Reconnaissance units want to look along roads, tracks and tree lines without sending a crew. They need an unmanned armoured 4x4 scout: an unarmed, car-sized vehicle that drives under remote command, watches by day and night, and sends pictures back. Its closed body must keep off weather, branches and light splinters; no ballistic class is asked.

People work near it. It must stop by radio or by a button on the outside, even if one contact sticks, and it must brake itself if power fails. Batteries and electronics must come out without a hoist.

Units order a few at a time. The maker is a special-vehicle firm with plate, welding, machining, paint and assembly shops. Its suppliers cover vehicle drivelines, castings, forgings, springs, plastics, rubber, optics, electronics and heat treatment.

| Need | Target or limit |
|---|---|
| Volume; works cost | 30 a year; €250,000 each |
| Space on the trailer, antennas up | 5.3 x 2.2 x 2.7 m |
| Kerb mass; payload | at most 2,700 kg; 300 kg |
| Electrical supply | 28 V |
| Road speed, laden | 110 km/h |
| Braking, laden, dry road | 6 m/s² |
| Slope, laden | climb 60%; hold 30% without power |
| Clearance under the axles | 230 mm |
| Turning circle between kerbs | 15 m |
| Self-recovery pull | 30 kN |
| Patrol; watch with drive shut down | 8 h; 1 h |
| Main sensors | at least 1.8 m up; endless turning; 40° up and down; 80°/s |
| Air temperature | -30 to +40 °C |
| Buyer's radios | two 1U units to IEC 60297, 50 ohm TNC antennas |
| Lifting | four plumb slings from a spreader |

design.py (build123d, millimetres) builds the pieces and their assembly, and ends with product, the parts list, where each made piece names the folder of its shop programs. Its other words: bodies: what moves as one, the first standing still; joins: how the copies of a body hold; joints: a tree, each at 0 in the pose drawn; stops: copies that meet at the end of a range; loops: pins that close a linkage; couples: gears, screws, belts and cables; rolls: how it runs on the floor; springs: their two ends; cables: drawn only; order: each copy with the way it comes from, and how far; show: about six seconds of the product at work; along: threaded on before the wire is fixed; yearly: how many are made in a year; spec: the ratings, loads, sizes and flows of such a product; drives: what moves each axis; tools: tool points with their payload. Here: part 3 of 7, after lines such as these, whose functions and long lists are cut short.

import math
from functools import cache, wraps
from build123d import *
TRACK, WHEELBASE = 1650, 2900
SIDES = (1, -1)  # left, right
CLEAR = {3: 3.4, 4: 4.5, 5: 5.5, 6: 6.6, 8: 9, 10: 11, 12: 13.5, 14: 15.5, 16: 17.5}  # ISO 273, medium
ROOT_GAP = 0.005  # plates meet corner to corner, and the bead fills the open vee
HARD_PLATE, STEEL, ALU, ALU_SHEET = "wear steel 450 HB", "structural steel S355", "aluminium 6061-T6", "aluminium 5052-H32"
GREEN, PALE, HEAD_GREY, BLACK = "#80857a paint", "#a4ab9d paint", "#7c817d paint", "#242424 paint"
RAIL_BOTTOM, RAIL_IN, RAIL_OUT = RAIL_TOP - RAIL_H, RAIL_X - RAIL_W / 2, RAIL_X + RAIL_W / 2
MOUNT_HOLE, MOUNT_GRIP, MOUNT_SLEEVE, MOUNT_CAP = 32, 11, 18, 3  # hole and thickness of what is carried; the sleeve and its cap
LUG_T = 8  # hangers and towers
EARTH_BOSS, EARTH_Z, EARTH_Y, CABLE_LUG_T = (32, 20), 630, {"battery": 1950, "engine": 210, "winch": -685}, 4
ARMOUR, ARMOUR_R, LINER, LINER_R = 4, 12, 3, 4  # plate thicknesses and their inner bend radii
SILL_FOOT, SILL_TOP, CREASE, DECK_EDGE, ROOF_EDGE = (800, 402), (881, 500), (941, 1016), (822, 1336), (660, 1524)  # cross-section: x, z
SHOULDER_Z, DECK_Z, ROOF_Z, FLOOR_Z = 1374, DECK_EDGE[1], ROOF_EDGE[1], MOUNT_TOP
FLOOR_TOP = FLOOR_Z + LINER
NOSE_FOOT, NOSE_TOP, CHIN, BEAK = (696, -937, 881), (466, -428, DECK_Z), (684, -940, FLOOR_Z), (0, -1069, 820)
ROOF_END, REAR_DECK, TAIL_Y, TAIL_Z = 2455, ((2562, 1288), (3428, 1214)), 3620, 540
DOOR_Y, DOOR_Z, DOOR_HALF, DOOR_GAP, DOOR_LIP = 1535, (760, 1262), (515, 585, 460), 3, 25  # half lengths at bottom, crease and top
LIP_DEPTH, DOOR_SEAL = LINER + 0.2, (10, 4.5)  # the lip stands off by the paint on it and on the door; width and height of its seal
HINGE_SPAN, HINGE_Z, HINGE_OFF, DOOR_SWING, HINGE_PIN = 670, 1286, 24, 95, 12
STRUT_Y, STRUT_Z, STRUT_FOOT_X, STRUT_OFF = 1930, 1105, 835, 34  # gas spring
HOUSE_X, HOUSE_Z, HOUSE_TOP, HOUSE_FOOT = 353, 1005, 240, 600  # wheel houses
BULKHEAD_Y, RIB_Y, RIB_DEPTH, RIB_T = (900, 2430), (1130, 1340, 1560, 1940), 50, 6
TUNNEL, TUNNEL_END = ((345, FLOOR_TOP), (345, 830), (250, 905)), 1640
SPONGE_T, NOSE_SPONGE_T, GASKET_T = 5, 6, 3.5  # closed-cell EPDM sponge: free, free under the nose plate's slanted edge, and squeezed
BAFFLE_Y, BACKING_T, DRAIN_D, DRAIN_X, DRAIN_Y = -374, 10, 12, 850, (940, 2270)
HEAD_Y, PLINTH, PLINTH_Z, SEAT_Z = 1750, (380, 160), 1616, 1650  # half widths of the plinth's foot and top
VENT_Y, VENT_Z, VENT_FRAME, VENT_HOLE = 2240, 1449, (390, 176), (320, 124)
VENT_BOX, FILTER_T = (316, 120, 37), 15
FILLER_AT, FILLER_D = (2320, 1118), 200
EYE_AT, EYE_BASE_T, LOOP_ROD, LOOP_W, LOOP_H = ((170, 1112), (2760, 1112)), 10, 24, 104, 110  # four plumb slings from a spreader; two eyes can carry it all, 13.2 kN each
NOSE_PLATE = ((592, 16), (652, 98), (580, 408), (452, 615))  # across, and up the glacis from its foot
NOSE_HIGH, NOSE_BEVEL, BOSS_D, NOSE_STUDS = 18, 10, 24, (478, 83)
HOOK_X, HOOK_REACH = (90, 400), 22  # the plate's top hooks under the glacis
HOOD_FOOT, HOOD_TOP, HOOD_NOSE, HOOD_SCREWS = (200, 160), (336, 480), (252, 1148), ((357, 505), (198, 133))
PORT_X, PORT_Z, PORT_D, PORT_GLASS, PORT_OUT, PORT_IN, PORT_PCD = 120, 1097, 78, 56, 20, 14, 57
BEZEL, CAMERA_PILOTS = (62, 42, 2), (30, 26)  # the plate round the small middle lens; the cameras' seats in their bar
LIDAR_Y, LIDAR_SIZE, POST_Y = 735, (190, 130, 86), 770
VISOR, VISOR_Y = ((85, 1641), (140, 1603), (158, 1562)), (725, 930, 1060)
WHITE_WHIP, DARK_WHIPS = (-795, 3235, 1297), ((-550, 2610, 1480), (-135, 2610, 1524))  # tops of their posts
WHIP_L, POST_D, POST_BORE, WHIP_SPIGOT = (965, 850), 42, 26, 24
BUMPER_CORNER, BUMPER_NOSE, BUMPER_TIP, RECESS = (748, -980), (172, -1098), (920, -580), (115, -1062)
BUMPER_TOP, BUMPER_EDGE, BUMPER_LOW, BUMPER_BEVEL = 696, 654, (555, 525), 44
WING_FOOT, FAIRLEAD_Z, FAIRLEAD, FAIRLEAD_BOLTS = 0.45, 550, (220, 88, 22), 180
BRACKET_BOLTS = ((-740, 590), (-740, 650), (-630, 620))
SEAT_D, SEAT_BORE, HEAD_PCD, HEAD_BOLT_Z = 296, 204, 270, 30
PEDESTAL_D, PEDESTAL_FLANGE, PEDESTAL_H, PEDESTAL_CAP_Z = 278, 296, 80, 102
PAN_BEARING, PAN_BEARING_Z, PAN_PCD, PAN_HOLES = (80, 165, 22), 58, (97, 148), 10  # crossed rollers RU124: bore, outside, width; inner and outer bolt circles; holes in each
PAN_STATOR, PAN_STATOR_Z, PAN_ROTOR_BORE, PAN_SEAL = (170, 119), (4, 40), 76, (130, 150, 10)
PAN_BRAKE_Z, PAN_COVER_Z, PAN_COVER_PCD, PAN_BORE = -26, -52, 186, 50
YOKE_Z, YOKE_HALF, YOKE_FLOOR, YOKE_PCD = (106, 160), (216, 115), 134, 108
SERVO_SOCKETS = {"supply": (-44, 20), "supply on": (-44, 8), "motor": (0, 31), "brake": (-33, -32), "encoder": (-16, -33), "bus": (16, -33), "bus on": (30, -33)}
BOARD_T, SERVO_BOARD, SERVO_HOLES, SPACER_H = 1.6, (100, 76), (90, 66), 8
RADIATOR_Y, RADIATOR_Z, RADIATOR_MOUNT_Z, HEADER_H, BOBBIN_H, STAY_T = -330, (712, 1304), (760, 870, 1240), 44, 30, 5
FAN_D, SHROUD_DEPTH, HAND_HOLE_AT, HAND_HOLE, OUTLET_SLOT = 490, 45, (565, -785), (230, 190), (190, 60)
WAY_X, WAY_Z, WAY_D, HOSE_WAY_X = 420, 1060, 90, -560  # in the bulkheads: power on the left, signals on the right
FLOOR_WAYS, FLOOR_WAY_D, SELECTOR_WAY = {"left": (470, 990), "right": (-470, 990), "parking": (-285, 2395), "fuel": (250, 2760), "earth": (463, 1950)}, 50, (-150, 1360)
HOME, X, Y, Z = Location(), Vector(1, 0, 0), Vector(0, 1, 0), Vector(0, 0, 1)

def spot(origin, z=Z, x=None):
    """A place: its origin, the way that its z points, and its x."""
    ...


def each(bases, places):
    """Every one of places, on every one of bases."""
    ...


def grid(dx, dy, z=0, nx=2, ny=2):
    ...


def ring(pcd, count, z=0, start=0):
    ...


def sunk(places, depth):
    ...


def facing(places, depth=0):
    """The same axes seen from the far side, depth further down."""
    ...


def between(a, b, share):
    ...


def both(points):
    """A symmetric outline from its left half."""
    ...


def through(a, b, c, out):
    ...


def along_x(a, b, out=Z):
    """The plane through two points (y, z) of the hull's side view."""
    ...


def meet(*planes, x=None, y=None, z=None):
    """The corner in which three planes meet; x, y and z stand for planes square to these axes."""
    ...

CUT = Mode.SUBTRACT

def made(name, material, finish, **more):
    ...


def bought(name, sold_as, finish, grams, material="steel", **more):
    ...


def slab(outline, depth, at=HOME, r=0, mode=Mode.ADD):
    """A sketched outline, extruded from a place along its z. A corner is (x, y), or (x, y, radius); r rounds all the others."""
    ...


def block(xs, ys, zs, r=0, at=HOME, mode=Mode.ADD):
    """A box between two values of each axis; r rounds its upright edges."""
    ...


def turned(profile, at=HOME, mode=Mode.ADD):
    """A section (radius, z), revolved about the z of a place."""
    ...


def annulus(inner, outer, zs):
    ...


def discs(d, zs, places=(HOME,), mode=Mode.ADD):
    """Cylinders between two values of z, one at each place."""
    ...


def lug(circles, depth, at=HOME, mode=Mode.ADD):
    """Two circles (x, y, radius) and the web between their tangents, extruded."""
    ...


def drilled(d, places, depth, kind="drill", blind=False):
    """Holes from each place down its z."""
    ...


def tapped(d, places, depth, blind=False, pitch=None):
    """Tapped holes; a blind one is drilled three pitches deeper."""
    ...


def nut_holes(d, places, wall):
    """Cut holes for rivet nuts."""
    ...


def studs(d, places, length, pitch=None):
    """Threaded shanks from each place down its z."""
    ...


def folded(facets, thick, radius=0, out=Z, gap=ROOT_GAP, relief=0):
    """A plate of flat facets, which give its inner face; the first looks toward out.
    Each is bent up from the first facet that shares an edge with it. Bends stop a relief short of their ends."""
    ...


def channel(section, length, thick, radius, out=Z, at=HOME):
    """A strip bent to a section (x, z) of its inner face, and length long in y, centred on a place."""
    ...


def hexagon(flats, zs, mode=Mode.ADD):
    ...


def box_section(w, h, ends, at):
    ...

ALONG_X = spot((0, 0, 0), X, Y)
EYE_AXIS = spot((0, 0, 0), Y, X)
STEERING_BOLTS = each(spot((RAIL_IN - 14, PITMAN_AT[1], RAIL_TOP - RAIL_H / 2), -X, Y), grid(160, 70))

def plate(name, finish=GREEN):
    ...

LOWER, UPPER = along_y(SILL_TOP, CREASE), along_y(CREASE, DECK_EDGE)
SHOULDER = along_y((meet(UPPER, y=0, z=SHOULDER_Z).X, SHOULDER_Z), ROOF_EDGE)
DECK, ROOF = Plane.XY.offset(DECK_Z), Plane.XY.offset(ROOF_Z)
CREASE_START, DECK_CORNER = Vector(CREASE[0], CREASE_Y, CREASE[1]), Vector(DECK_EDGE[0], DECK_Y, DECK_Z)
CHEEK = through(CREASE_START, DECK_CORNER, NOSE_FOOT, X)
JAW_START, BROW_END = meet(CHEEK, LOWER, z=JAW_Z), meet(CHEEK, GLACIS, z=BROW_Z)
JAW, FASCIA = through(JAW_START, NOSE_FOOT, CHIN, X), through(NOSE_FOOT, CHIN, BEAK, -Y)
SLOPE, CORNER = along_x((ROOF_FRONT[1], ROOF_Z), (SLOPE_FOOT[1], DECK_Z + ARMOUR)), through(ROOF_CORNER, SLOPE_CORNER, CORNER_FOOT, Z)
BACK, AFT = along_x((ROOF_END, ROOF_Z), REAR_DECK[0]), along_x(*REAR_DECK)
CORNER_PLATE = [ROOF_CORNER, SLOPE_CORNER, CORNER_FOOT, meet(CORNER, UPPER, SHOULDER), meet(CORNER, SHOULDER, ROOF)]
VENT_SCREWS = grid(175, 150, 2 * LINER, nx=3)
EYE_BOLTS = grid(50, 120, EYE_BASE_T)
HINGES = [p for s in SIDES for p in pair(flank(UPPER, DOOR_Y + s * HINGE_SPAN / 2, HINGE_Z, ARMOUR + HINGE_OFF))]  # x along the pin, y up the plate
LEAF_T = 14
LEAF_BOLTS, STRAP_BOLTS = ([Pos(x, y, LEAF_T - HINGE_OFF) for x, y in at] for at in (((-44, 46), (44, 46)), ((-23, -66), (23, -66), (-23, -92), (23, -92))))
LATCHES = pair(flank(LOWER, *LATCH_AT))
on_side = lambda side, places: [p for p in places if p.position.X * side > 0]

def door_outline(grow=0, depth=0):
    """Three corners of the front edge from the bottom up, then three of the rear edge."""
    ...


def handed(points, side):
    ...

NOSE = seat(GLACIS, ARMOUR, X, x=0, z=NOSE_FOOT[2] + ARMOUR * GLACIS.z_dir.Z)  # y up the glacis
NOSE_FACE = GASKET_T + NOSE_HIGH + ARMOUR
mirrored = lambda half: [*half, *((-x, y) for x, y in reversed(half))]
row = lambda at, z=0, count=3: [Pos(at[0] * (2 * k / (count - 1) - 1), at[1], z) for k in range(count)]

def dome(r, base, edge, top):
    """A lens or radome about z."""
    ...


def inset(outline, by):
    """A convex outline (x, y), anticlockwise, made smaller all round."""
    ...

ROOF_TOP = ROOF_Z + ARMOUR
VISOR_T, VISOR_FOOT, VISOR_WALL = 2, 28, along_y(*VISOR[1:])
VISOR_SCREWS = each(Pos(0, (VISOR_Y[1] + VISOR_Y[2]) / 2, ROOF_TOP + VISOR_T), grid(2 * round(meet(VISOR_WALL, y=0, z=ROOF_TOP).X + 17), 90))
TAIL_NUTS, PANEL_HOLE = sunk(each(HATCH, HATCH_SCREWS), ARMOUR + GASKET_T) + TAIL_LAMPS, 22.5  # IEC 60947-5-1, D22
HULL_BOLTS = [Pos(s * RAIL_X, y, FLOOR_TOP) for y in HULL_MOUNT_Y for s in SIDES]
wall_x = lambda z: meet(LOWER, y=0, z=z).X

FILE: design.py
@made("Floor", STEEL, GREEN)
def make_floor():
    edge, fore, aft = wall_x(FLOOR_Z) - ROOT_GAP, WHEELBASE - HOUSE_FOOT, WHEELBASE + HOUSE_FOOT
    half = [(TUNNEL[0][0], TUNNEL_END), (TUNNEL[0][0], HOUSE_FOOT - 160), (HOUSE_X, HOUSE_FOOT - 160), (HOUSE_X, HOUSE_FOOT - 5), (edge, HOUSE_FOOT - 5), (edge, fore), (HOUSE_X, fore), (HOUSE_X, aft), (edge, aft),
            (edge, TAIL_Y - ROOT_GAP)]
    with BuildPart() as part:
        slab(mirrored(half), LINER, Pos(0, 0, FLOOR_Z))
        discs(MOUNT_HOLE, (0, -LINER), HULL_BOLTS[2:], CUT)
        discs(CLEAR[8], (0, -LINER), FLOOR_BOLTS, CUT)
        discs(FLOOR_WAY_D, (0, -LINER), [Pos(*p, FLOOR_TOP) for p in FLOOR_WAYS.values()], CUT)
        nut_holes(6, FLOOR_NUTS, LINER)
        discs(DRAIN_D, (0, -LINER), [Pos(s * DRAIN_X, y, FLOOR_TOP) for s in SIDES for y in DRAIN_Y], CUT)
    return part.part


@made("Nose shelf", STEEL, BLACK)
def make_nose_shelf():
    """Its slots and hand holes, with the gap behind it, let the cooling air in through 0.38 m2. The lamps are changed by the hand holes."""
    corners = [meet(FASCIA, x=4, z=FLOOR_Z), meet(FASCIA, JAW, z=FLOOR_Z), meet(JAW, y=-HOUSE_FOOT, z=FLOOR_Z), Vector(HOUSE_X, -HOUSE_FOOT, FLOOR_Z),
               Vector(HOUSE_X, 30 - HOUSE_FOOT, FLOOR_Z), Vector(HOUSE_X - 20, 30 - HOUSE_FOOT, FLOOR_Z), Vector(HOUSE_X - 20, -HOUSE_FOOT - 20, FLOOR_Z)]
    with BuildPart() as part:
        folded([both(corners)], LINER)
        discs(MOUNT_HOLE, (0, -LINER), HULL_BOLTS[:2], CUT)
        with BuildSketch(Plane.XY.offset(FLOOR_Z)):
            with Locations((0, -800)), GridLocations(80, 0, 8, 1):
                SlotOverall(280, 60, rotation=90)
            with Locations(*mirrored([HAND_HOLE_AT])):
                RectangleRounded(*HAND_HOLE, 20)
            with Locations((RAIL_IN - 60, EARTH_Y["winch"])):  # for the winch's earth lead
                SlotOverall(90, 40)
        extrude(amount=LINER, mode=CUT)
    return part.part


HOUSE = ((-HOUSE_FOOT, FLOOR_TOP), (-HOUSE_TOP, HOUSE_Z), (HOUSE_TOP, HOUSE_Z), (HOUSE_FOOT, FLOOR_TOP))
CLEANER_AT = Pos(-590, 0, HOUSE_Z + LINER)
CLEANER_BOLTS = grid(200, 200, 4)
CLEANER_NUTS = sunk(each(CLEANER_AT, CLEANER_BOLTS), 4)


def wheel_house(side, front):
    """The roof and both slopes over a wheel, from the inner wall to the hull's side; y = 0 at the axle."""
    inner, outer = [Vector(HOUSE_X, y, z) for y, z in HOUSE], [Vector(wall_x(z), y, z) for y, z in HOUSE]
    facets = [[inner[k], inner[k + 1], outer[k + 1], outer[k]] for k in (1, 0, 2)]
    if front:
        slope, jaw = along_x(*HOUSE[:2]), JAW.offset(-1)
        facets[1][3:] = [meet(slope, LOWER, jaw), meet(slope, jaw, z=FLOOR_TOP)]
    with BuildPart() as part:
        folded([handed(f, side) for f in facets], LINER, LINER_R)
        if front and side < 0:
            nut_holes(6, CLEANER_NUTS, LINER)
    return part.part


@made("Left front wheel house", STEEL, "#4a463f paint")
def make_left_front_wheel_house():
    return wheel_house(1, True)


@made("Right front wheel house", STEEL, "#4a463f paint")
def make_right_front_wheel_house():
    return wheel_house(-1, True)


@made("Rear wheel house", STEEL, "#4a463f paint")
def make_rear_wheel_house():
    return wheel_house(1, False)


def wheel_wall(front):
    """The front ones carry the radiator, and their slots let its air out into the wheel houses."""
    at = Pos(-LINER / 2, 0, 0) * ALONG_X
    with BuildPart() as part:
        slab(HOUSE, LINER, at)
        if front:
            discs(CLEAR[8], (0, LINER), [at * Pos(RADIATOR_Y, z) for z in RADIATOR_MOUNT_Z[:2]], CUT)
            with BuildSketch(Plane(at)):
                with Locations((50, (FLOOR_TOP + HOUSE_Z) / 2)), GridLocations(OUTLET_SLOT[1] + 20, 0, 6, 1):
                    SlotOverall(*OUTLET_SLOT, rotation=90)
            extrude(amount=LINER, mode=CUT)
    return part.part


@made("Front wheel wall", STEEL, "#4a463f paint")
def make_front_wheel_wall():
    return wheel_wall(True)


@made("Rear wheel wall", STEEL, "#4a463f paint")
def make_rear_wheel_wall():
    return wheel_wall(False)


CROSSWISE = spot((0, 0, 0), -Y, X)  # x across, y up
FRONT_WAYS, REAR_WAYS = ([Pos(x, y, WAY_Z) * CROSSWISE for x in xs] for y, xs in zip(BULKHEAD_Y, ((WAY_X, -WAY_X), (WAY_X, -WAY_X, HOSE_WAY_X))))


def hull_section(y):
    """The left half of the hull's inside, from the crease up to the roof; corners clear the bends."""
    bend = ARMOUR_R + 1
    top = [meet(SHOULDER, ROOF, y=y)] if y > CORNER_PLATE[4].Y else [meet(SHOULDER, CORNER, y=y), meet(CORNER, SLOPE, y=y)]
    return [(*CREASE, bend), (meet(UPPER, SHOULDER, y=y).X, SHOULDER_Z, bend), *((p.X, p.Z) for p in top)]


def symmetric(half):
    return [*half, *((-p[0], *p[1:]) for p in reversed(half))]


@made("Front bulkhead", STEEL, GREEN)
def make_front_bulkhead():
    with BuildPart() as part:
        slab(symmetric([*TUNNEL[::-1], (wall_x(FLOOR_TOP), FLOOR_TOP), *hull_section(BULKHEAD_Y[0])]), -LINER, Pos(0, BULKHEAD_Y[0], 0) * CROSSWISE)
        discs(WAY_D, (0, -LINER), FRONT_WAYS, CUT)
    return part.part


@made("Rear bulkhead", STEEL, GREEN)
def make_rear_bulkhead():
    y = BULKHEAD_Y[1]
    step = meet(along_x(*HOUSE[:2]).offset(LINER), x=0, y=y + LINER - WHEELBASE).Z
    with BuildPart() as part:
        slab(symmetric([(HOUSE_X - LINER, FLOOR_TOP), (HOUSE_X - LINER, step), (wall_x(step), step), *hull_section(y)]), -LINER, Pos(0, y, 0) * CROSSWISE)
        discs(WAY_D, (0, -LINER), REAR_WAYS, CUT)
    return part.part


CLEANER_R = 115
CLEANER_AXIS = CLEANER_AT * Pos(0, 0, CLEANER_R + 12)
BAFFLE_WAYS = [*(Pos(s * WAY_X, BAFFLE_Y, WAY_Z) * CROSSWISE for s in SIDES), CLEANER_AXIS * Pos(0, BAFFLE_Y) * CROSSWISE]  # cables, and the engine's cold air


@made("Radiator baffle", STEEL, BLACK)
def make_radiator_baffle():
    """It parts the nose from the engine bay, so that the fan draws fresh air through the core."""
    step = meet(along_x(*HOUSE[:2]).offset(LINER), x=0, y=BAFFLE_Y + LINER).Z
    low, side, brow = (p.offset(-6) for p in (LOWER, CHEEK, through(DECK_CORNER, NOSE_TOP, BROW_END, Z)))
    edge = [meet(low, y=BAFFLE_Y, z=step), *(meet(a, b, y=BAFFLE_Y) for a, b in ((low, side), (side, brow), (brow, DECK)))]
    at = Pos(0, BAFFLE_Y, 0) * CROSSWISE
    with BuildPart() as part:
        slab(symmetric([(HOUSE_X - LINER, FLOOR_TOP), (HOUSE_X - LINER, step), *((p.X, p.Z) for p in edge)]), -LINER, at)
        block((22 - RADIATOR_HALF, RADIATOR_HALF - 22), (RADIATOR_Z[0] + HEADER_H, RADIATOR_Z[1] - HEADER_H), (-LINER, 0), 10, at, CUT)
        discs(WAY_D, (0, -LINER), BAFFLE_WAYS, CUT)
    return part.part


@made("Roof rib", STEEL, GREEN)
def make_roof_rib():
    foot = meet(SHOULDER, y=0, z=SHOULDER_Z + 20)
    inner = [meet(SHOULDER.offset(-RIB_DEPTH), y=0, z=z) for z in (foot.Z, ROOF_Z - RIB_DEPTH)]
    with BuildPart() as part:
        slab(symmetric([ROOF_EDGE, (foot.X, foot.Z), (inner[0].X, inner[0].Z), (inner[1].X, inner[1].Z, 60)]), RIB_T, CROSSWISE)
    return part.part


@made("Tunnel", STEEL, GREEN)
def make_tunnel():
    start = BULKHEAD_Y[0] + LINER
    with BuildPart() as part:
        channel(mirrored(TUNNEL), TUNNEL_END - start, LINER, LINER_R, X, Pos(0, (start + TUNNEL_END) / 2))
        discs(FLOOR_WAY_D, (0, -LINER), TUNNEL_WAYS, CUT)
        nut_holes(6, TUNNEL_NUTS, LINER)
        tapped(3, each(RELAY_AT, RELAY_POSTS), LINER)
    return part.part


@made("Tunnel end", STEEL, GREEN)
def make_tunnel_end():
    with BuildPart() as part:
        slab(mirrored(TUNNEL), -LINER, Pos(0, TUNNEL_END, 0) * CROSSWISE)
    return part.part


# ======================================== Nose plate and stereo camera ========================================
@made("Nose gasket", "foam", "black rubber")
def make_nose_gasket():
    outline = mirrored(NOSE_PLATE)
    with BuildPart() as part:
        slab(inset(outline, -3), NOSE_SPONGE_T, r=6)
        slab(inset(outline, 18), NOSE_SPONGE_T, r=6, mode=CUT)
    return part.part


HOOD_BOLTS = row(HOOD_SCREWS[0], NOSE_FACE + LINER, 5) + row(HOOD_SCREWS[1], NOSE_FACE + LINER) + row(((HOOD_SCREWS[0][0] + HOOD_SCREWS[1][0]) / 2 + 8, 320), NOSE_FACE + LINER, 2)
HOOD_BASE = mirrored([HOOD_FOOT, HOOD_TOP])


@plate("Nose plate", PALE)
def make_nose_plate():
    """A shallow tray; the corners of its rim are welded."""
    rim = [Vector(*p, GASKET_T) for p in mirrored(NOSE_PLATE)]
    top = [Vector(*p, GASKET_T + NOSE_HIGH) for p in inset(mirrored(NOSE_PLATE), NOSE_BEVEL)]
    with BuildPart() as part:
        folded([top, *([top[k - 1], top[k], rim[k], rim[k - 1]] for k in range(8))], ARMOUR, ARMOUR_R, gap=0.3, relief=ARMOUR)
        slab(inset(HOOD_BASE, 10), ARMOUR, Pos(0, 0, NOSE_FACE - ARMOUR), 10, CUT)
        discs(CLEAR[8], (0, -ARMOUR), row(NOSE_STUDS, NOSE_FACE), CUT)
        nut_holes(6, sunk(HOOD_BOLTS, LINER), ARMOUR)
    return part.part


@made("Nose hook", STEEL, PALE)
def make_nose_hook():
    """Its ramp draws the plate onto the gasket as this slides up. The origin is on the glacis, at the top edge of its opening."""
    top, under = GASKET_T + NOSE_HIGH, -ARMOUR
    with BuildPart() as part:
        slab([(-44, top), (-30, under - 18, 8), (HOOK_REACH, under - 14, 3), (HOOK_REACH, under - 4), (HOOK_REACH - 12, under), (-3, under), (-3, top)], LUG_T, Pos(0, 0, -LUG_T / 2))
    return part.part


@made("Nose boss", STEEL, PALE)
def make_nose_boss():
    high = GASKET_T + NOSE_HIGH
    with BuildPart() as part:
        discs(BOSS_D, (0, high))
        tapped(8, [Pos(0, 0, high)], high)
    return part.part


@made("Nose washer", "stainless steel 304", "stainless steel")
def make_nose_washer():
    with BuildPart() as part:
        turned([(CLEAR[8] / 2, 0), (18, 0), (18, 4), (15, 7), (CLEAR[8] / 2, 7)])
    return part.part


@made("Camera flange", STEEL, PALE)
def make_camera_flange():
    with BuildPart() as part:
        slab(inset(HOOD_BASE, -42), LINER, Pos(0, 0, NOSE_FACE), 12)
        slab(inset(HOOD_BASE, 6), LINER, Pos(0, 0, NOSE_FACE), 10, CUT)
        discs(CLEAR[6], (0, -LINER), HOOD_BOLTS, CUT)
    return part.part


HOOD_LOW, HOOD_HIGH = ((NOSE * Pos(*p, NOSE_FACE + LINER)).position for p in (HOOD_FOOT, HOOD_TOP))
HOOD_TIP = Vector(HOOD_NOSE[0], HOOD_LOW.Y, HOOD_NOSE[1])
HOOD_SIDE = [between(HOOD_LOW, HOOD_TIP, 0.005), HOOD_TIP, between(HOOD_HIGH, HOOD_TIP, 0.005)]
CAMERA_FACE = spot((0, HOOD_LOW.Y, PORT_Z), -Y, X)  # on the hood's inner face
PORTS = grid(2 * PORT_X, 0, ny=1)
BAR_T = 10
PORT_SCREWS = facing(ring(PORT_PCD, 2, -PORT_IN - BAR_T))
EAR_T = 5
EAR_SCREWS, CLOCK_PIN, BEZEL_SCREWS = facing(grid(0, 60, -EAR_T, nx=1)), Pos(8, 24), grid(BEZEL[0] - 14, BEZEL[1] - 14, ARMOUR + BEZEL[2])
CAMERA_SEATS = sunk([*PORTS, HOME], PORT_IN + BAR_T)


@plate("Camera hood")
def make_camera_hood():
    with BuildPart() as part:
        folded([both([HOOD_TIP, HOOD_HIGH]), both([HOOD_LOW, HOOD_TIP])], ARMOUR, ARMOUR_R)
        discs(66.4, (0, ARMOUR), each(CAMERA_FACE, PORTS), CUT)
        discs(26, (0, ARMOUR), [CAMERA_FACE], CUT)
        tapped(4, sunk(each(CAMERA_FACE, BEZEL_SCREWS), BEZEL[2]), ARMOUR)
    return part.part


@plate("Hood cheek")
def make_hood_cheek():
    with BuildPart() as part:
        folded([HOOD_SIDE], ARMOUR, out=X)
    return part.part

@made("Camera port", STEEL, GREEN)
def make_camera_port():
    r, front = PORT_D / 2, ARMOUR + PORT_OUT
    with BuildPart() as part:
        turned([(24, -PORT_IN), (32.5, -PORT_IN), (33, 0.5 - PORT_IN), (33, ARMOUR), (r, ARMOUR), (r, front - 2), (r - 2, front), (PORT_GLASS / 2 + 1, front), (PORT_GLASS / 2 + 0.1, front - 1),
                (PORT_GLASS / 2 + 0.1, front - 10), (24, front - 10)])
        tapped(4, sunk(PORT_SCREWS, BAR_T), 9, True)
    return part.part


@bought("Port glass", "coated window 56 x 5", "#15171a plastic", 30, "glass")
def make_port_glass():
    with BuildPart() as part:
        discs(PORT_GLASS, (0, 5))
    return part.part


@made("Camera bezel", "steel DC01", GREEN)
def make_camera_bezel():
    """It is bedded in sealant round the near camera's barrel."""
    w, h, t = BEZEL
    with BuildPart() as part:
        block((-w / 2, w / 2), (-h / 2, h / 2), (ARMOUR, ARMOUR + t), 5)
        discs(24.6, (ARMOUR, ARMOUR + t), mode=CUT)
        discs(CLEAR[4], (0, -t), BEZEL_SCREWS, CUT)
    return part.part


@made("Camera bar", ALU, "black anodised aluminium")
def make_camera_bar():
    """It keeps the cameras parallel: a bore centres each, and a pin keeps its rows level."""
    with BuildPart() as part:
        block((-PORT_X - 42, PORT_X + 42), (-36, 36), (-PORT_IN - BAR_T, -PORT_IN), 8)
        discs(CAMERA_PILOTS[0], (0, BAR_T), CAMERA_SEATS[:2], CUT)
        discs(CAMERA_PILOTS[1], (0, BAR_T), CAMERA_SEATS[2:], CUT)
        tapped(4, sunk(each(CAMERA_SEATS, EAR_SCREWS), EAR_T), BAR_T)
        drilled(3, facing(each(CAMERA_SEATS, [CLOCK_PIN])), 6, "ream", True)
        drilled(CLEAR[4], each(PORTS, PORT_SCREWS), BAR_T)
    return part.part


def camera_mount(pilot):
    """A camera's flange, pilot and clocking pin; the flange's face is z = 0."""
    block((-12, 12), (-36, 36), (-EAR_T, 0), 5)
    turned([(0, 0), (pilot / 2 - 0.02, 0), (pilot / 2 - 0.02, BAR_T - 1), (pilot / 2 - 0.5, BAR_T), (0, BAR_T)])
    discs(2.98, (0, 4), [CLOCK_PIN])
    discs(CLEAR[4], (0, -EAR_T), EAR_SCREWS, CUT)


@bought("Driving camera", "flanged Ethernet camera 1080p with lens, PoE 4 W", "black plastic", 230, "aluminium")
def make_driving_camera():
    with BuildPart() as part:
        discs(46, (-62, 0))
        camera_mount(CAMERA_PILOTS[0])
        discs(28, (BAR_T, 32))
    return part.part


@bought("Near camera", "flanged fish-eye barrel camera, PoE 2 W", "#6a6d6a paint", 110, "aluminium")
def make_near_camera():
    with BuildPart() as part:
        discs(32, (-36, 0))
        camera_mount(CAMERA_PILOTS[1])
        turned([(0, BAR_T), (12, BAR_T), (12, 37), (8, 37), (8, 34), (0, 36)])
    return part.part


# ======================================== Side hatches ========================================
def door(side):
    fore, aft = door_outline()
    with BuildPart() as part:
        folded([handed([fore[k], fore[k + 1], aft[k + 1], aft[k]], side) for k in (1, 0)], ARMOUR, ARMOUR_R, X * side, DOOR_GAP)
        discs(CLEAR[8], (0, -ARMOUR), sunk(each(on_side(side, HINGES), STRAP_BOLTS), LEAF_T), CUT)
        discs(PANEL_HOLE, (0, -ARMOUR), on_side(side, LATCHES), CUT)
    return part.part


@plate("Left door")
def make_left_door():
    return door(1)


@plate("Right door")
def make_right_door():
    return door(-1)


def door_frame(outside, inside, thick, layer=1):
    """A frame in the first or second layer behind the side plate."""
    (a, b), (c, d) = (door_outline(grow, LIP_DEPTH + (layer - 1) * LINER) for grow in (outside, inside))
    with BuildPart() as part:
        folded([[a[1], a[k], b[k], b[1], d[1], d[k], c[k], c[1]] for k in (2, 0)], thick, ARMOUR_R - layer * LINER, X)
    return part.part


@made("Door lip", STEEL, "#3c3e3a paint")
def make_door_lip():
    """The frame behind the opening, on which the door shuts."""
    return door_frame(DOOR_LIP, -DOOR_LIP, LINER)


@made("Seal ledge", STEEL, "#3c3e3a paint")
def make_seal_ledge():
    """It laps behind the lip, and makes the rebate in which the seal lies."""
    return door_frame(-5, -DOOR_LIP - DOOR_SEAL[0] - 2, LINER, 2)


@bought("Door seal", "EPDM sponge strip 10 x 4.5, 3 m, with mitred corners", "black rubber", 25, "foam")
def make_door_seal():
    """It is glued on the ledge with its whole width, and the shut door squeezes it by 30%."""
    return door_frame(-DOOR_LIP - 1, -DOOR_LIP - DOOR_SEAL[0] - 1, DOOR_SEAL[1])


KNUCKLE_W, LEAF_W = 71, 124


LEAF_TOP = LEAF_T - HINGE_OFF


def leaf_casting():
    slab([(-12, -HINGE_OFF), (62, -HINGE_OFF), (62, LEAF_TOP, 2), (24, LEAF_TOP, 9), (13, 14, 10), (-12, 14, 10)], LEAF_W, ALONG_X * Pos(0, 0, -LEAF_W / 2))
    block((-KNUCKLE_W / 2 - 0.5, KNUCKLE_W / 2 + 0.5), (-40, 24), (-HINGE_OFF, 20), 6, mode=CUT)


def strap_casting():
    slab([(-104, -HINGE_OFF), (-22, -HINGE_OFF), (14, -10, 10), (14, 14, 12), (-16, 14, 10), (-36, LEAF_TOP, 9), (-104, LEAF_TOP, 2)], KNUCKLE_W, ALONG_X * Pos(0, 0, -KNUCKLE_W / 2))
    block((-10, 10), (-130, -48), (-HINGE_OFF, 0), 6, mode=CUT)


@made("Hinge leaf", "alloy steel 42CrMo4", GREEN)
def make_hinge_leaf():
    with BuildPart() as part:
        leaf_casting()
        drilled(HINGE_PIN, [ALONG_X * Pos(0, 0, LEAF_W / 2)], LEAF_W, "ream")
        drilled(CLEAR[8], LEAF_BOLTS, LEAF_T)
    return part.part


@made("Hinge strap", "alloy steel 42CrMo4", GREEN)
def make_hinge_strap():
    with BuildPart() as part:
        strap_casting()
        drilled(HINGE_PIN + 0.1, [ALONG_X * Pos(0, 0, KNUCKLE_W / 2)], KNUCKLE_W, "ream")
        drilled(CLEAR[8], STRAP_BOLTS, LEAF_T)
    return part.part


def backing(xs, ys, d, bolts):
    """A tapped plate, welded behind the armour; its face is z = 0."""
    with BuildPart() as part:
        block(xs, ys, (-BACKING_T, 0), 5)
        tapped(d, [Pos(p.position.X, p.position.Y) for p in bolts], BACKING_T)
    return part.part


@made("Leaf backing", STEEL, GREEN)
def make_leaf_backing():
    return backing((-LEAF_W / 2, LEAF_W / 2), (31, 61), 8, LEAF_BOLTS)


@made("Strap backing", STEEL, GREEN)
def make_strap_backing():
    return backing((-KNUCKLE_W / 2, KNUCKLE_W / 2), (-104, -55), 8, STRAP_BOLTS)


@made("Eye backing", STEEL, GREEN)
def make_eye_backing():
    return backing((-60, 60), (-76, 76), 10, EYE_BOLTS)


@bought("Hinge pin", "grooved pin ISO 8740, 12 x 120; its ribs bite into the leaf", "stainless steel", 105, "stainless steel 304")
def make_hinge_pin():
    r = HINGE_PIN / 2
    with BuildPart() as part:
        turned([(0, -60), (r - 1, -60), (r, -58), (r, 58), (r - 1, 60), (0, 60)])
    return part.part


@bought("Panel nut", "panel nut M22 x 1.5, 27 across flats", "zinc steel", 6)
def make_panel_nut():
    with BuildPart() as part:
        hexagon(27, (0, 3))
        tapped(22, [Pos(0, 0, 3)], 3, pitch=1.5)
    return part.part


LATCH = "quarter-turn compression latch M22 with detent"


@bought("Latch body", LATCH, "#3a3a3a paint", 28)
def make_latch_body():
    with BuildPart() as part:
        turned([(0, 0), (15, 0), (15, 2), (12, 5), (0, 5)])
        studs(22, [HOME], LATCH_BACK, 1.5)
        discs(12.1, (-LATCH_BACK, 5), mode=CUT)
        discs(16.1, (1, 5), mode=CUT)
    return part.part


LATCH_BACK, TONGUE_T = ARMOUR + LIP_DEPTH + LINER, 5


@bought("Latch shaft", LATCH, "zinc steel", 12)
def make_latch_shaft():
    with BuildPart() as part:
        turned([(0, -LATCH_BACK), (6, -LATCH_BACK), (6, 1.05), (8, 1.05), (8, 5), (0, 5)])
        block((-4, 4), (-4, 4), (-LATCH_BACK - TONGUE_T, -LATCH_BACK))
        hexagon(8, (2, 5), CUT)
        tapped(6, facing([HOME], LATCH_BACK + TONGUE_T), 11.5)
    return part.part


@bought("Latch screw", "serrated flange screw M6 x 10", "zinc steel", 5)
def make_latch_screw():
    with BuildPart() as part:
        discs(14, (0, 1.5))
        hexagon(10, (1.5, 6))
        studs(6, [HOME], 10)
    return part.part


@made("Latch tongue", STEEL, "zinc steel")
def make_latch_tongue():
    with BuildPart() as part:
        lug([(0, 0, 11), (0, -38, 9)], -TONGUE_T, Pos(0, 0, -LATCH_BACK))
        block((-4.1, 4.1), (-4.1, 4.1), (-LATCH_BACK - TONGUE_T, -LATCH_BACK), mode=CUT)
    return part.part


STRUT = "gas spring 8/18, 400 N, with ball joints"
STRUT_FOOT, STRUT_HEAD = Vector(STRUT_FOOT_X, STRUT_Y, FLOOR_TOP + STRUT_OFF), meet(UPPER.offset(-STRUT_OFF), y=STRUT_Y, z=STRUT_Z)
DOOR_AXIS = Axis(HINGES[0].position, -Y)
STRUT_L = (STRUT_HEAD - STRUT_FOOT).length
STRUT_STROKE = ((STRUT_HEAD - DOOR_AXIS.position).rotate(Axis.Y, -DOOR_SWING) + DOOR_AXIS.position - STRUT_FOOT).length - STRUT_L
STUD_OFF, STUD_T = 20, 8


@made("Strut lug", STEEL, GREEN)
def make_strut_lug():
    heel = [Vector(s * 32, -STRUT_OFF, -STUD_OFF) for s in SIDES]
    with BuildPart() as part:
        folded([[*heel, *(Vector(-s * 14, 14, -STUD_OFF) for s in SIDES)], [*heel, *(p - Z * 55 for p in heel[::-1])]], STUD_T, 12, -Z)
        tapped(8, [Pos(0, 0, -STUD_OFF)], STUD_T)
    return part.part


@bought("Ball stud", STRUT, "zinc steel", 20)
def make_ball_stud():
    with BuildPart() as part:
        Sphere(6.5)
        discs(7, (-STUD_OFF, -3))
        hexagon(13, (-STUD_OFF, 5 - STUD_OFF))
        studs(8, [Pos(0, 0, -STUD_OFF)], 8)
    return part.part


def ball_socket(z):
    at = Pos(0, 0, z) * EYE_AXIS
    discs(22, (-3.5, 9), [at])
    with Locations(at):
        Sphere(6.54, mode=CUT)


@bought("Strut rod", STRUT, "chrome", 150)
def make_strut_rod():
    with BuildPart() as part:
        turned([(0, 8), (3.4, 8), (3.4, 14), (4, 14), (4, STRUT_L - 40), (7.5, STRUT_L - 40), (7.5, STRUT_L - 30), (0, STRUT_L - 30)])
        ball_socket(0)
    return part.part


@bought("Strut tube", STRUT, BLACK, 260)
def make_strut_tube():
    low = STRUT_L - 40 - STRUT_STROKE
    with BuildPart() as part:
        turned([(4.05, low - 20), (9, low - 20), (9, STRUT_L - 18), (3.4, STRUT_L - 14), (3.4, STRUT_L - 8), (0, STRUT_L - 8), (0, STRUT_L - 24), (7.55, STRUT_L - 24), (7.55, low), (4.05, low)])
        ball_socket(STRUT_L)
    return part.part


# ======================================== Fittings on the hull ========================================
FAN_SCREWS, LAMP_STUD = grid(105, 105, LINER), 16


def vent_panel(z):
    block((-VENT_FRAME[0] / 2, VENT_FRAME[0] / 2), (-VENT_FRAME[1] / 2, VENT_FRAME[1] / 2), (z, z + LINER), 8)
    discs(CLEAR[6], (0, -2 * LINER), VENT_SCREWS, CUT)


@made("Vent grille", STEEL, "#33302e paint")
def make_vent_grille():
    with BuildPart() as part:
        vent_panel(0)
        with BuildSketch():
            with GridLocations(105, 12, 3, 8):
                SlotOverall(95, 6)
        extrude(amount=LINER, mode=CUT)
        discs(CLEAR[4], (0, -LINER), FAN_SCREWS, CUT)
    return part.part


@made("Vent frame", STEEL, PALE)
def make_vent_frame():
    with BuildPart() as part:
        vent_panel(LINER)
        block((-VENT_HOLE[0] / 2, VENT_HOLE[0] / 2), (-VENT_HOLE[1] / 2, VENT_HOLE[1] / 2), (LINER, 2 * LINER), 6, mode=CUT)
    return part.part


VENT_DRAIN = Pos(80, 8 - VENT_BOX[1] / 2, -VENT_BOX[2])


def vent_room(zs, ledge=0, mode=Mode.ADD):
    """The inside of the vent box, round the posts of the fan's screws."""
    with BuildSketch(Plane.XY.offset(zs[0])) as room:
        RectangleRounded(VENT_BOX[0] - 2 * (LINER + ledge), VENT_BOX[1] - 2 * LINER, 4)
        with Locations(*[(p.position.X, math.copysign(VENT_BOX[1] / 2, p.position.Y)) for p in FAN_SCREWS]):
            SlotOverall(26, 11, rotation=90, mode=CUT)
    extrude(room.sketch, zs[1] - zs[0], mode=mode)


@made("Vent box", "PA12", "black plastic")
def make_vent_box():
    """All the air of a vent passes its filter. Water that gets through gathers below the fan's collar, and leaves by a hose. The rim is bedded in sealant."""
    w, h, deep = VENT_BOX
    with BuildPart() as part:
        block((-w / 2, w / 2), (-h / 2, h / 2), (-deep, 0), 7)
        vent_room((-FILTER_T, 0), mode=CUT)
        vent_room((LINER - deep, -FILTER_T), 5, CUT)
        discs(104, (-deep, 10 - deep))
        discs(12, (-14, 0), [VENT_DRAIN])
        discs(99, (-deep, 10 - deep), mode=CUT)
        discs(8, (-14, LINER), [VENT_DRAIN], CUT)
        discs(CLEAR[4], (-LINER, -LINER - deep), FAN_SCREWS, CUT)
    return part.part


@bought("Vent filter", "water-repellent dust filter mat ISO ePM10, 15 thick, cut to size", "#2a2a2a rubber", 25, "foam")
def make_vent_filter():
    with BuildPart() as part:
        vent_room((-FILTER_T, 0))
    return part.part


@bought("Vent fan", "fan 120 x 38, 28 V 12 W, IP68", "black plastic", 330, "PBT-GF30")
def make_vent_fan():
    with BuildPart() as part:
        block((-60, 60), (-60, 60), (-38, 0), 6)
        discs(114, (-38, 0), mode=CUT)
        discs(48, (-36, -3))
        for blade in ring(0, 5, -19):
            block((20, 58), (-14, 14), (-1, 1), at=blade * Rot(50, 0, 0))
        tapped(4, sunk(FAN_SCREWS, LINER), 12)
    return part.part


@made("Eye base", STEEL, GREEN)
def make_eye_base():
    with BuildPart() as part:
        block((-72, 72), (-76, 76), (0, EYE_BASE_T), 16)
        discs(CLEAR[10], (0, -EYE_BASE_T), EYE_BOLTS, CUT)
    return part.part


LOOP_LEAN, LOOP_LEG, LOOP_R = math.degrees(math.asin(UPPER.z_dir.Z)), 90, 40


def bent(d, start, heading, toward, moves, wall=0):
    """Rod or tube from the bender. A move is a length, or a bend: (turn, angle, radius)."""
    point, heading, toward, path = Vector(start), Vector(heading), Vector(toward), []
    with BuildSketch(Plane(point, z_dir=heading)) as section:
        Circle(d / 2)
        if wall:
            Circle(d / 2 - wall, mode=CUT)
    for move in moves:
        if isinstance(move, tuple):
            toward = toward.rotate(Axis((0, 0, 0), heading), move[0])
            centre, about = point + toward * move[2], Axis((0, 0, 0), heading.cross(toward))
            path.append(Edge.make_three_point_arc(point, *(centre - toward.rotate(about, move[1] * k / 2) * move[2] for k in (1, 2))))
            heading, toward = heading.rotate(about, move[1]), toward.rotate(about, move[1])
        else:
            path.append(Edge.make_line(point, point + heading * move))
        point = path[-1] @ 1
    sweep(section.sketch, Wire(path))


LOOP_BENDS = dict(d=LOOP_ROD, start=(-LOOP_W / 2, -70, EYE_BASE_T + LOOP_ROD / 2), heading=(0, 1, 0), toward=(0, 0, 1),
                  moves=[LOOP_LEG, (0, LOOP_LEAN, LOOP_R), LOOP_H, (90, 180, LOOP_W / 2), LOOP_H, (-90, LOOP_LEAN, LOOP_R), LOOP_LEG])


@made("Lifting loop", STEEL, "#6f736a paint")
def make_lifting_loop():
    with BuildPart() as part:
        bent(**LOOP_BENDS)
    return part.part


@made("Tie-down", STEEL, "#55584f paint")
def make_tie_down():
    with BuildPart() as part:
        channel(mirrored([(72, 0), (36, 0), (24, 26)]), 30, LINER, LINER_R)
    return part.part


@made("Filler neck", STEEL, GREEN)
def make_filler_neck():
    with BuildPart() as part:
        turned([(17, -64), (20, -64), (21, -62), (21, -36), (40, -24), (40, 0), (50, 0), (50, 5), (17, 5)])
        discs(62, (-19, -13), mode=CUT)
        tapped(60, [Pos(0, 0, 5)], 18, pitch=2)
    return part.part


@bought("Filler seal", "sealing washer 61 x 90 x 2.5", "black rubber", 10, "rubber NBR")
def make_filler_seal():
    """The cover squeezes it to 2."""
    with BuildPart() as part:
        annulus(61, 90, (5, 7.5))
    return part.part


@made("Filler cover", ALU, GREEN)
def make_filler_cover():
    r = FILLER_D / 2
    with BuildPart() as part:
        turned([(0, 0), (28, 0), (28, 5), (r, 5), (r, 13), (r - 5, 18), (r - 18, 18), (r - 18, 16), (0, 16)])
        studs(60, [HOME], 11, 2)
    return part.part


@bought("Marker lamp", "LED marker lamp 28 V 1 W with its leads through an M8 stud", "#4a3a36 plastic", 35, "PC")
def make_marker_lamp():
    with BuildPart() as part:
        with BuildSketch():
            SlotOverall(76, 22)
        extrude(amount=18)
        fillet(part.edges().group_by(Axis.Z)[-1], 5)
        studs(8, [HOME], LAMP_STUD)
    return part.part


@bought("Corner lamp", "LED corner and tail lamp 28 V 3 W with its leads through an M8 stud", "#3d3a30 plastic", 110, "PC")
def make_corner_lamp():
    with BuildPart() as part:
        dome(30, 0, 26, 40)
        studs(8, [HOME], LAMP_STUD)
    return part.part


GROOVE_R, WHIP_SOCKET = POST_BORE / 2 - 1.5, WHIP_SPIGOT + 10
WHIP_SCREWS = [spot((0, 0, -WHIP_SPIGOT / 2), (s, 1, 0)) * Pos(0, 0, POST_D / 2) for s in SIDES]


def whip_foot():
    """The lead is drawn up through the post and plugged in; the spigot then drops in without turning, and two screws bear in its groove."""
    r, mid = POST_BORE / 2 - 0.15, -WHIP_SPIGOT / 2
    turned([(0, 0), (r, 0), (r, mid + 3.2), (GROOVE_R, mid + 3.2), (GROOVE_R, mid - 3.2), (r, mid - 3.2), (r, 1 - WHIP_SPIGOT), (r - 1, -WHIP_SPIGOT), (5.5, -WHIP_SPIGOT), (5.5, -WHIP_SOCKET), (0, -WHIP_SOCKET)])


def post_height(top):
    return top[2] - meet(AFT.offset(ARMOUR), x=top[0], y=top[1]).Z


def whip_post(top):
    """A thick tube that stands upright on the rear deck; its top is z = 0."""
    high = post_height(top)
    with BuildPart() as part:
        annulus(POST_BORE, POST_D, (-high - 5, 0))
        split(bisect_by=Plane((0, 0, -high), z_dir=AFT.z_dir))
        tapped(6, WHIP_SCREWS, (POST_D - POST_BORE) / 2 + 1)
    return part.part


@made("Short whip post", STEEL, "white paint")
def make_short_whip_post():
    return whip_post(WHITE_WHIP)


@made("Outer whip post", STEEL, GREEN)
def make_outer_whip_post():
    return whip_post(DARK_WHIPS[0])


@made("Inner whip post", STEEL, GREEN)
def make_inner_whip_post():
    return whip_post(DARK_WHIPS[1])


@bought("White whip", "glass-fibre whip antenna 2.4 GHz on a sprung spigot base, TNC 50 ohm", "white plastic", 900, "glass fibre")
def make_white_whip():
    with BuildPart() as part:
        turned([(0, 0), (21, 0), (23, 4), (23, 35), (17, 75), (17, 87), (14, 91), (13, WHIP_L[0] - 6), (9, WHIP_L[0]), (0, WHIP_L[0])])
        whip_foot()
    return part.part


@bought("Dark whip", "glass-fibre UHF whip antenna on a spigot base, TNC 50 ohm", "#4d5560 plastic", 600, "glass fibre")
def make_dark_whip():
    with BuildPart() as part:
        turned([(0, 0), (19, 0), (19, 24), (12, 36), (11, WHIP_L[1] - 5), (8, WHIP_L[1]), (0, WHIP_L[1])])
        whip_foot()
    return part.part


def panel_switch(body, cap):
    with BuildPart() as part:
        turned([(0, 0), (body, 0), (body, 4), (11, 8), (11, 18), (cap, 18), (cap, 26), (cap - 6, 32), (0, 33)])
        studs(22, [HOME], 10, 1.5)
        discs(19, (-50, -10))
    return part.part


@bought("Stop button", "emergency stop button M22, two NC contacts 28 V 6 A, IP67", "#a02018 plastic", 80, "PA6")
def make_stop_button():
    return panel_switch(18, 20)


@bought("Isolator", "master switch M22 for the battery and reserve contactors, 28 V, IP67", "black plastic", 90, "PA6")
def make_isolator():
    return panel_switch(24, 14)


POST_SIZE, POST_H, SHELF_T = (100, 60), ROOF_TOP - meet(SLOPE.offset(ARMOUR), x=0, y=POST_Y).Z, 5
LIDAR_AT = Pos(0, LIDAR_Y + LIDAR_SIZE[1] / 2, ROOF_TOP + SHELF_T)
LIDAR_SCREWS = grid(LIDAR_SIZE[0] + 16, 80, 5)
LIDAR = "solid-state lidar 120 x 25 deg, Ethernet with PoE, 15 W"


@made("Lidar post", STEEL, GREEN)
def make_lidar_post():
    with BuildPart() as part:
        box_section(*POST_SIZE, (-120, 0), HOME)
        split(bisect_by=Plane((0, 0, -POST_H), z_dir=SLOPE.z_dir))
    return part.part


@made("Lidar gusset", STEEL, GREEN)
def make_lidar_gusset():
    with BuildPart() as part:
        slab([(0, 0), (0, -28), (4, -28), (28, -4), (28, 0)], SHELF_T, Pos(0, 0, -SHELF_T / 2))
    return part.part


@made("Lidar shelf", STEEL, GREEN)
def make_lidar_shelf():
    with BuildPart() as part:
        block((-114, 114), (-LIDAR_SIZE[1] / 2, 165), (-SHELF_T, 0), 8)
        tapped(5, sunk(LIDAR_SCREWS, 5), SHELF_T)
    return part.part


@bought("Lidar", LIDAR, "#4a4b4e paint", 1900, "aluminium")
def make_lidar():
    w, d, h = LIDAR_SIZE
    with BuildPart() as part:
        block((-w / 2, w / 2), (-d / 2, d / 2), (0, h), 10)
        block((-w / 2 - 16, w / 2 + 16), (-52, 52), (0, 5), 5)
        block((14 - w / 2, w / 2 - 14), (-d / 2, 3 - d / 2), (16, h - 8), mode=CUT)
        discs(CLEAR[5], (0, -5), LIDAR_SCREWS, CUT)
    return part.part


@bought("Lidar window", LIDAR, "#34364a plastic", 60, "PC")
def make_lidar_window():
    w, d, h = LIDAR_SIZE
    with BuildPart() as part:
        block((14 - w / 2, w / 2 - 14), (1 - d / 2, 3 - d / 2), (16, h - 8))
    return part.part


@made("Visor", "steel DC01", GREEN)
def make_visor():
    front, step, back = VISOR_Y
    edge = lambda k: [Vector(VISOR[k][0], y, VISOR[k][1]) for y in (front, back)]
    foot = [meet(VISOR_WALL, y=y, z=ROOF_TOP) for y in (step, back)]
    skirt = [*edge(1), foot[1], foot[0], meet(VISOR_WALL, y=step, z=VISOR[2][1] - 8), edge(2)[0]]
    half = [[*edge(0), *edge(1)[::-1]], skirt, [*foot, *(p + X * VISOR_FOOT for p in foot[::-1])]]
    with BuildPart() as part:
        folded([both(edge(0)), *(handed(f, s) for s in SIDES for f in half)], VISOR_T, 3, gap=0)
        discs(CLEAR[6], (0, -VISOR_T), VISOR_SCREWS, CUT)
    return part.part


# ======================================== Bumper ========================================
def bumper_planes(a, b, low):
    """Upper bevel, face and lower bevel between two points in plan; low gives the face's lower edge at each."""
    face = through((*a, 0), (*b, 0), (*a, 1), X - Y)
    back = face.z_dir * -BUMPER_BEVEL
    edge, foot = [Vector(*p, BUMPER_EDGE) for p in (a, b)], [Vector(*p, z) for p, z in zip((a, b), low)]
    return through(*edge, edge[0] + back + Z * (BUMPER_TOP - BUMPER_EDGE), Z), face, through(*foot, foot[0] + back - Z * 42, -Z)


BEAM, WING = bumper_planes(BUMPER_CORNER, BUMPER_NOSE, BUMPER_LOW), bumper_planes(BUMPER_CORNER, BUMPER_TIP, BUMPER_LOW[:1] * 2)
RECESS_WALL = through((*BUMPER_NOSE, 0), (*RECESS, 0), (*RECESS, 1), -Y)
BUMPER_MITRE = [meet(BEAM[0], WING[0], z=BUMPER_TOP), Vector(*BUMPER_CORNER, BUMPER_EDGE), Vector(*BUMPER_CORNER, BUMPER_LOW[0]), meet(BEAM[2], WING[2], z=BUMPER_LOW[0] - 42)]
RECESS_TOP = meet(BEAM[0], RECESS_WALL, z=BUMPER_TOP)
BEAM_END = [RECESS_TOP, Vector(*BUMPER_NOSE, BUMPER_EDGE), Vector(*BUMPER_NOSE, BUMPER_LOW[1]), meet(BEAM[2], RECESS_WALL, y=RECESS_TOP.Y)]
WING_TOP = meet(WING[0], y=BUMPER_TIP[1] - 24, z=BUMPER_TOP)
FAIRLEAD_AT = spot((0, RECESS_TOP.Y - ARMOUR, FAIRLEAD_Z), -Y, X)
FAIRLEAD_HOLES = grid(FAIRLEAD_BOLTS, 0, ny=1)


def bumper_beam(side):
    with BuildPart() as part:
        folded([handed([BUMPER_MITRE[k], BUMPER_MITRE[k + 1], BEAM_END[k + 1], BEAM_END[k]], side) for k in (1, 0, 2)], ARMOUR, 8, -Y)
    return part.part


def bumper_wing(side):
    tip = Vector(*BUMPER_TIP, BUMPER_EDGE)
    heel = between(BUMPER_MITRE[2], (*BUMPER_TIP, BUMPER_LOW[0]), WING_FOOT)
    facets = [[BUMPER_MITRE[1], tip, tip - Z * 16, heel, BUMPER_MITRE[2]], [BUMPER_MITRE[0], WING_TOP, tip, BUMPER_MITRE[1]], [BUMPER_MITRE[2], heel, meet(WING[2], y=heel.Y - 20, z=BUMPER_MITRE[3].Z), BUMPER_MITRE[3]]]
    with BuildPart() as part:
        folded([handed(f, side) for f in facets], ARMOUR, 8, X * side)
    return part.part


@made("Left bumper beam", STEEL, GREEN)
def make_left_bumper_beam():
    return bumper_beam(1)


@made("Right bumper beam", STEEL, GREEN)
def make_right_bumper_beam():
    return bumper_beam(-1)


@made("Left bumper wing", STEEL, GREEN)
def make_left_bumper_wing():
    return bumper_wing(1)


@made("Right bumper wing", STEEL, GREEN)
def make_right_bumper_wing():
    return bumper_wing(-1)


@made("Bumper centre", STEEL, GREEN)
def make_bumper_centre():
    with BuildPart() as part:
        folded([both([BEAM_END[0], BEAM_END[3]]), *(handed(BEAM_END, s) for s in SIDES)], ARMOUR, 8, -Y)
        block((-72, 72), (-18, 18), (-ARMOUR, 0), 17, FAIRLEAD_AT, CUT)
        discs(CLEAR[10], (0, -ARMOUR), each(FAIRLEAD_AT, FAIRLEAD_HOLES), CUT)
    return part.part


@made("Bumper top", STEEL, GREEN)
def make_bumper_top():
    corners = [RECESS_TOP, BUMPER_MITRE[0], WING_TOP]
    with BuildPart() as part:
        folded([both(corners[::-1]) + both([p + step for p, step in zip(corners, (Y * 90, Vector(-50, 70), X * -70))][::-1])[::-1]], ARMOUR)
    return part.part


BRACKET_HOLES = [Pos(y, z, LUG_T) for y, z in BRACKET_BOLTS]
BUMPER_BOLTS = [spot((s * (RAIL_OUT + LUG_T), y, z), X * s) for s in SIDES for y, z in BRACKET_BOLTS]
CRUSH_PLACES = sunk(BUMPER_BOLTS, LUG_T) + sunk(STEERING_BOLTS, 14)


@made("Bumper bracket", STEEL, "#4d483e paint")
def make_bumper_bracket():
    """It ends below in a towing eye; x is the vehicle's y."""
    front = meet(BEAM[1], x=RAIL_OUT + LUG_T, z=0).Y
    with BuildPart() as part:
        slab([(front, 552), (front, 646), (front + 50, 678), (-590, 678), (-590, 558, 10), (-430, 558, 10), (-430, 520, 10), (-640, 372, 50), (-740, 400, 50), (-860, 530, 30)], LUG_T)
        discs(60, (0, LUG_T), [Pos(-670, 445)], CUT)
        discs(CLEAR[14], (0, -LUG_T), BRACKET_HOLES, CUT)
    return part.part


@made("Fairlead", ALU, "aluminium")
def make_fairlead():
    w, h, t = FAIRLEAD[0] / 2, FAIRLEAD[1] / 2, FAIRLEAD[2]
    with BuildPart() as part:
        slab(symmetric([(w - 46, -h, 20), (w, -10, 14), (w, 10, 14), (w - 46, h, 20)]), t)
        with BuildSketch():
            SlotOverall(130, 24)
        extrude(amount=t, mode=CUT)
        fillet(part.edges().group_by(Axis.Z)[-1], 6)
        drilled(CLEAR[10], sunk(FAIRLEAD_HOLES, -t), t)
        drilled(18, sunk(FAIRLEAD_HOLES, -t), 11, "counterbore")
    return part.part


# ======================================== Sensor head: pan ========================================
# The machined faces between seat, pedestal, cap, yoke, arms, covers, cheeks and housing are bedded in flange sealant
HEAD_BOLTS, HEAD_DOWELS = ring(HEAD_PCD, 8, HEAD_BOLT_Z, 22.5), ring(HEAD_PCD, 2)
PAN_TOP = PAN_BEARING_Z + PAN_BEARING[2]
PAN_INNER_SCREWS, PAN_OUTER_SCREWS = ring(PAN_PCD[0], PAN_HOLES, YOKE_Z[0] - 8, 18), ring(PAN_PCD[1], PAN_HOLES, PAN_TOP)
PEDESTAL_CAP_SCREWS, PAN_COVER_SCREWS = ring(200, 4, PEDESTAL_CAP_Z - 7), facing(ring(PAN_COVER_PCD, 4, -16, 45))
YOKE_SCREWS, YOKE_DOWEL = ring(YOKE_PCD, 2, YOKE_FLOOR - 8, 36) + ring(YOKE_PCD, 2, YOKE_FLOOR - 8, 144), ring(YOKE_PCD, 1, YOKE_Z[0])
PAN_ENCODER_SCREWS, SLIP_RING_SCREWS = ring(128, 3, PAN_COVER_Z + 15, 90), facing(ring(61, 3, PAN_COVER_Z - 3, 90))
PAN_BOARD = facing([Pos(0, 0, PAN_COVER_Z)])[0]
PAN_LEADS = [Pos(x, y, PAN_COVER_Z) for x, y in ((0, -72), (72, 0), (-55, 0))]  # motor, brake, encoder
SERVO_POSTS = grid(*SERVO_HOLES)
CUP_D, CUP_Z, CUP_FLOOR = 168, PAN_COVER_Z - 52, 4
CUP_SCREWS = facing(ring(150, 4, CUP_Z, 50))
CUP_WAYS = facing([Pos(x, -y, CUP_Z) for x, y in (SERVO_SOCKETS["supply"], SERVO_SOCKETS["bus"], (-64, -14))])  # supply, CAN and run signal, Ethernet
PAN_MOTOR, TILT_MOTOR = "frameless torque motor 170 x 36, 28 V, 14 N m, 36 peak, 11 A peak", "frameless torque motor 130 x 24, 28 V, 5 N m, 14 peak, 6 A peak"
PAN_ROLLERS, SLIP_RING = "crossed roller bearing RU124, 80 x 165 x 22", "slip ring 28 V 2 x 15 A, CAN and gigabit Ethernet"
PAN_BRAKE, TILT_BRAKE = "power-off holding brake, hollow shaft 72, 28 V 18 W, 40 N m", "power-off holding brake, hollow shaft 46, 28 V 10 W, 15 N m"
PAN_ENCODER, TILT_ENCODER = "inductive absolute ring encoder 140, 19 bit", "inductive absolute ring encoder 130, 19 bit"


def stator(outer, inner, zs):
    """A laminated ring with its potted end windings."""
    r, s = inner / 2, outer / 2
    with BuildPart() as part:
        turned([(r + 3, zs[0]), (s - 5, zs[0]), (s - 5, zs[0] + 5), (s, zs[0] + 5), (s, zs[1] - 5), (s - 5, zs[1] - 5), (s - 5, zs[1]), (r + 3, zs[1]), (r + 3, zs[1] - 5), (r, zs[1] - 5), (r, zs[0] + 5), (r + 3, zs[0] + 5)])
    return part.part


def rotor(outer, bore, zs, poles):
    """A steel hub with its magnets."""
    with BuildPart() as part:
        annulus(bore, outer, zs)
        for gap in ring(outer, poles):
            block((-3, 1), (-1, 1), zs, at=gap, mode=CUT)
    return part.part


def lip_seal(shaft, outer, wide):
    r, s = shaft / 2, outer / 2
    with BuildPart() as part:
        turned([(r, 1.5), (r + 1.5, 0), (r + 2.5, 1), (r + 2.5, wide - 2), (s - 1.5, wide - 2), (s - 1.5, 0), (s, 0), (s, wide), (r + 1, wide)])
    return part.part


@made("Head seat", STEEL, "#2e2f2e paint")
def make_head_seat():
    high = SEAT_Z - PLINTH_Z - ARMOUR
    with BuildPart() as part:
        turned([(SEAT_BORE / 2, -high), (SEAT_D / 2, -high), (SEAT_D / 2, -1), (SEAT_D / 2 - 1, 0), (SEAT_BORE / 2 + 1, 0), (SEAT_BORE / 2, -1)])
        tapped(10, sunk(HEAD_BOLTS, HEAD_BOLT_Z), 20, True)
        drilled(8, HEAD_DOWELS, 12, "ream", True)
    return part.part


@made("Pedestal", ALU, "#696d6e paint")
def make_pedestal():
    r, motor, rollers = PEDESTAL_D / 2, PAN_STATOR[0] / 2 + 0.02, PAN_BEARING[1] / 2
    with BuildPart() as part:
        turned([(motor + 1, 0), (PEDESTAL_FLANGE / 2 - 1, 0), (PEDESTAL_FLANGE / 2, 1), (PEDESTAL_FLANGE / 2, 12), (r + 4, HEAD_BOLT_Z), (r, HEAD_BOLT_Z + 6), (r, PEDESTAL_H), (rollers + 1, PEDESTAL_H), (rollers, PEDESTAL_H - 1),
                (rollers, PAN_BEARING_Z), (66, PAN_BEARING_Z), (66, PAN_STATOR_Z[1] + 2), (motor - 3, PAN_STATOR_Z[1] + 2), (motor - 3, PAN_STATOR_Z[1] - 5), (motor, PAN_STATOR_Z[1] - 5), (motor, 1)])
        drilled(20, sunk(HEAD_BOLTS, HEAD_BOLT_Z - PEDESTAL_H), PEDESTAL_H - HEAD_BOLT_Z, "counterbore")
        drilled(CLEAR[10], HEAD_BOLTS, HEAD_BOLT_Z)
        drilled(8.1, facing(HEAD_DOWELS), 12, "ream", True)
        tapped(5, sunk(PAN_OUTER_SCREWS, PAN_BEARING[2]), PAN_BEARING_Z - PAN_STATOR_Z[1] - 2)
        tapped(5, sunk(PEDESTAL_CAP_SCREWS, PEDESTAL_CAP_Z - 7 - PEDESTAL_H) + sunk(PAN_COVER_SCREWS, 16), 12, True)
    return part.part


@made("Pedestal cap", ALU, "#696d6e paint")
def make_pedestal_cap():
    r, seal = PEDESTAL_D / 2, PAN_SEAL[1] / 2
    with BuildPart() as part:
        turned([(82, PEDESTAL_H), (r, PEDESTAL_H), (r, PEDESTAL_H + 7), (r - 24, PEDESTAL_CAP_Z), (seal + 1, PEDESTAL_CAP_Z), (seal, PEDESTAL_CAP_Z - 1), (seal, PEDESTAL_CAP_Z - PAN_SEAL[2]),
                (68, PEDESTAL_CAP_Z - PAN_SEAL[2]), (68, PEDESTAL_H + 8), (82, PEDESTAL_H + 8)])
        drilled(20, sunk(HEAD_BOLTS, HEAD_BOLT_Z - PEDESTAL_CAP_Z), PEDESTAL_CAP_Z - PEDESTAL_H + 0.5, "counterbore")
        drilled(10, sunk(PEDESTAL_CAP_SCREWS, -7), 7, "counterbore")
        drilled(CLEAR[5], PEDESTAL_CAP_SCREWS, PEDESTAL_CAP_Z - 7 - PEDESTAL_H)
    return part.part


@bought("Pan seal", "low-friction shaft seal 130 x 150 x 10", "black rubber", 60, "rubber NBR")
def make_pan_seal():
    return lip_seal(*PAN_SEAL)

@bought("Pan outer ring", PAN_ROLLERS, "steel", 1650)
def make_pan_outer_ring():
    mid = PAN_BEARING_Z + PAN_BEARING[2] / 2
    with BuildPart() as part:
        turned([(62.5, PAN_BEARING_Z), (PAN_BEARING[1] / 2, PAN_BEARING_Z), (PAN_BEARING[1] / 2, PAN_TOP), (62.5, PAN_TOP), (62.5, mid + 5.55), (68.05, mid), (62.5, mid - 5.55)])
        discs(CLEAR[5], (0, -PAN_BEARING[2]), PAN_OUTER_SCREWS, CUT)
    return part.part
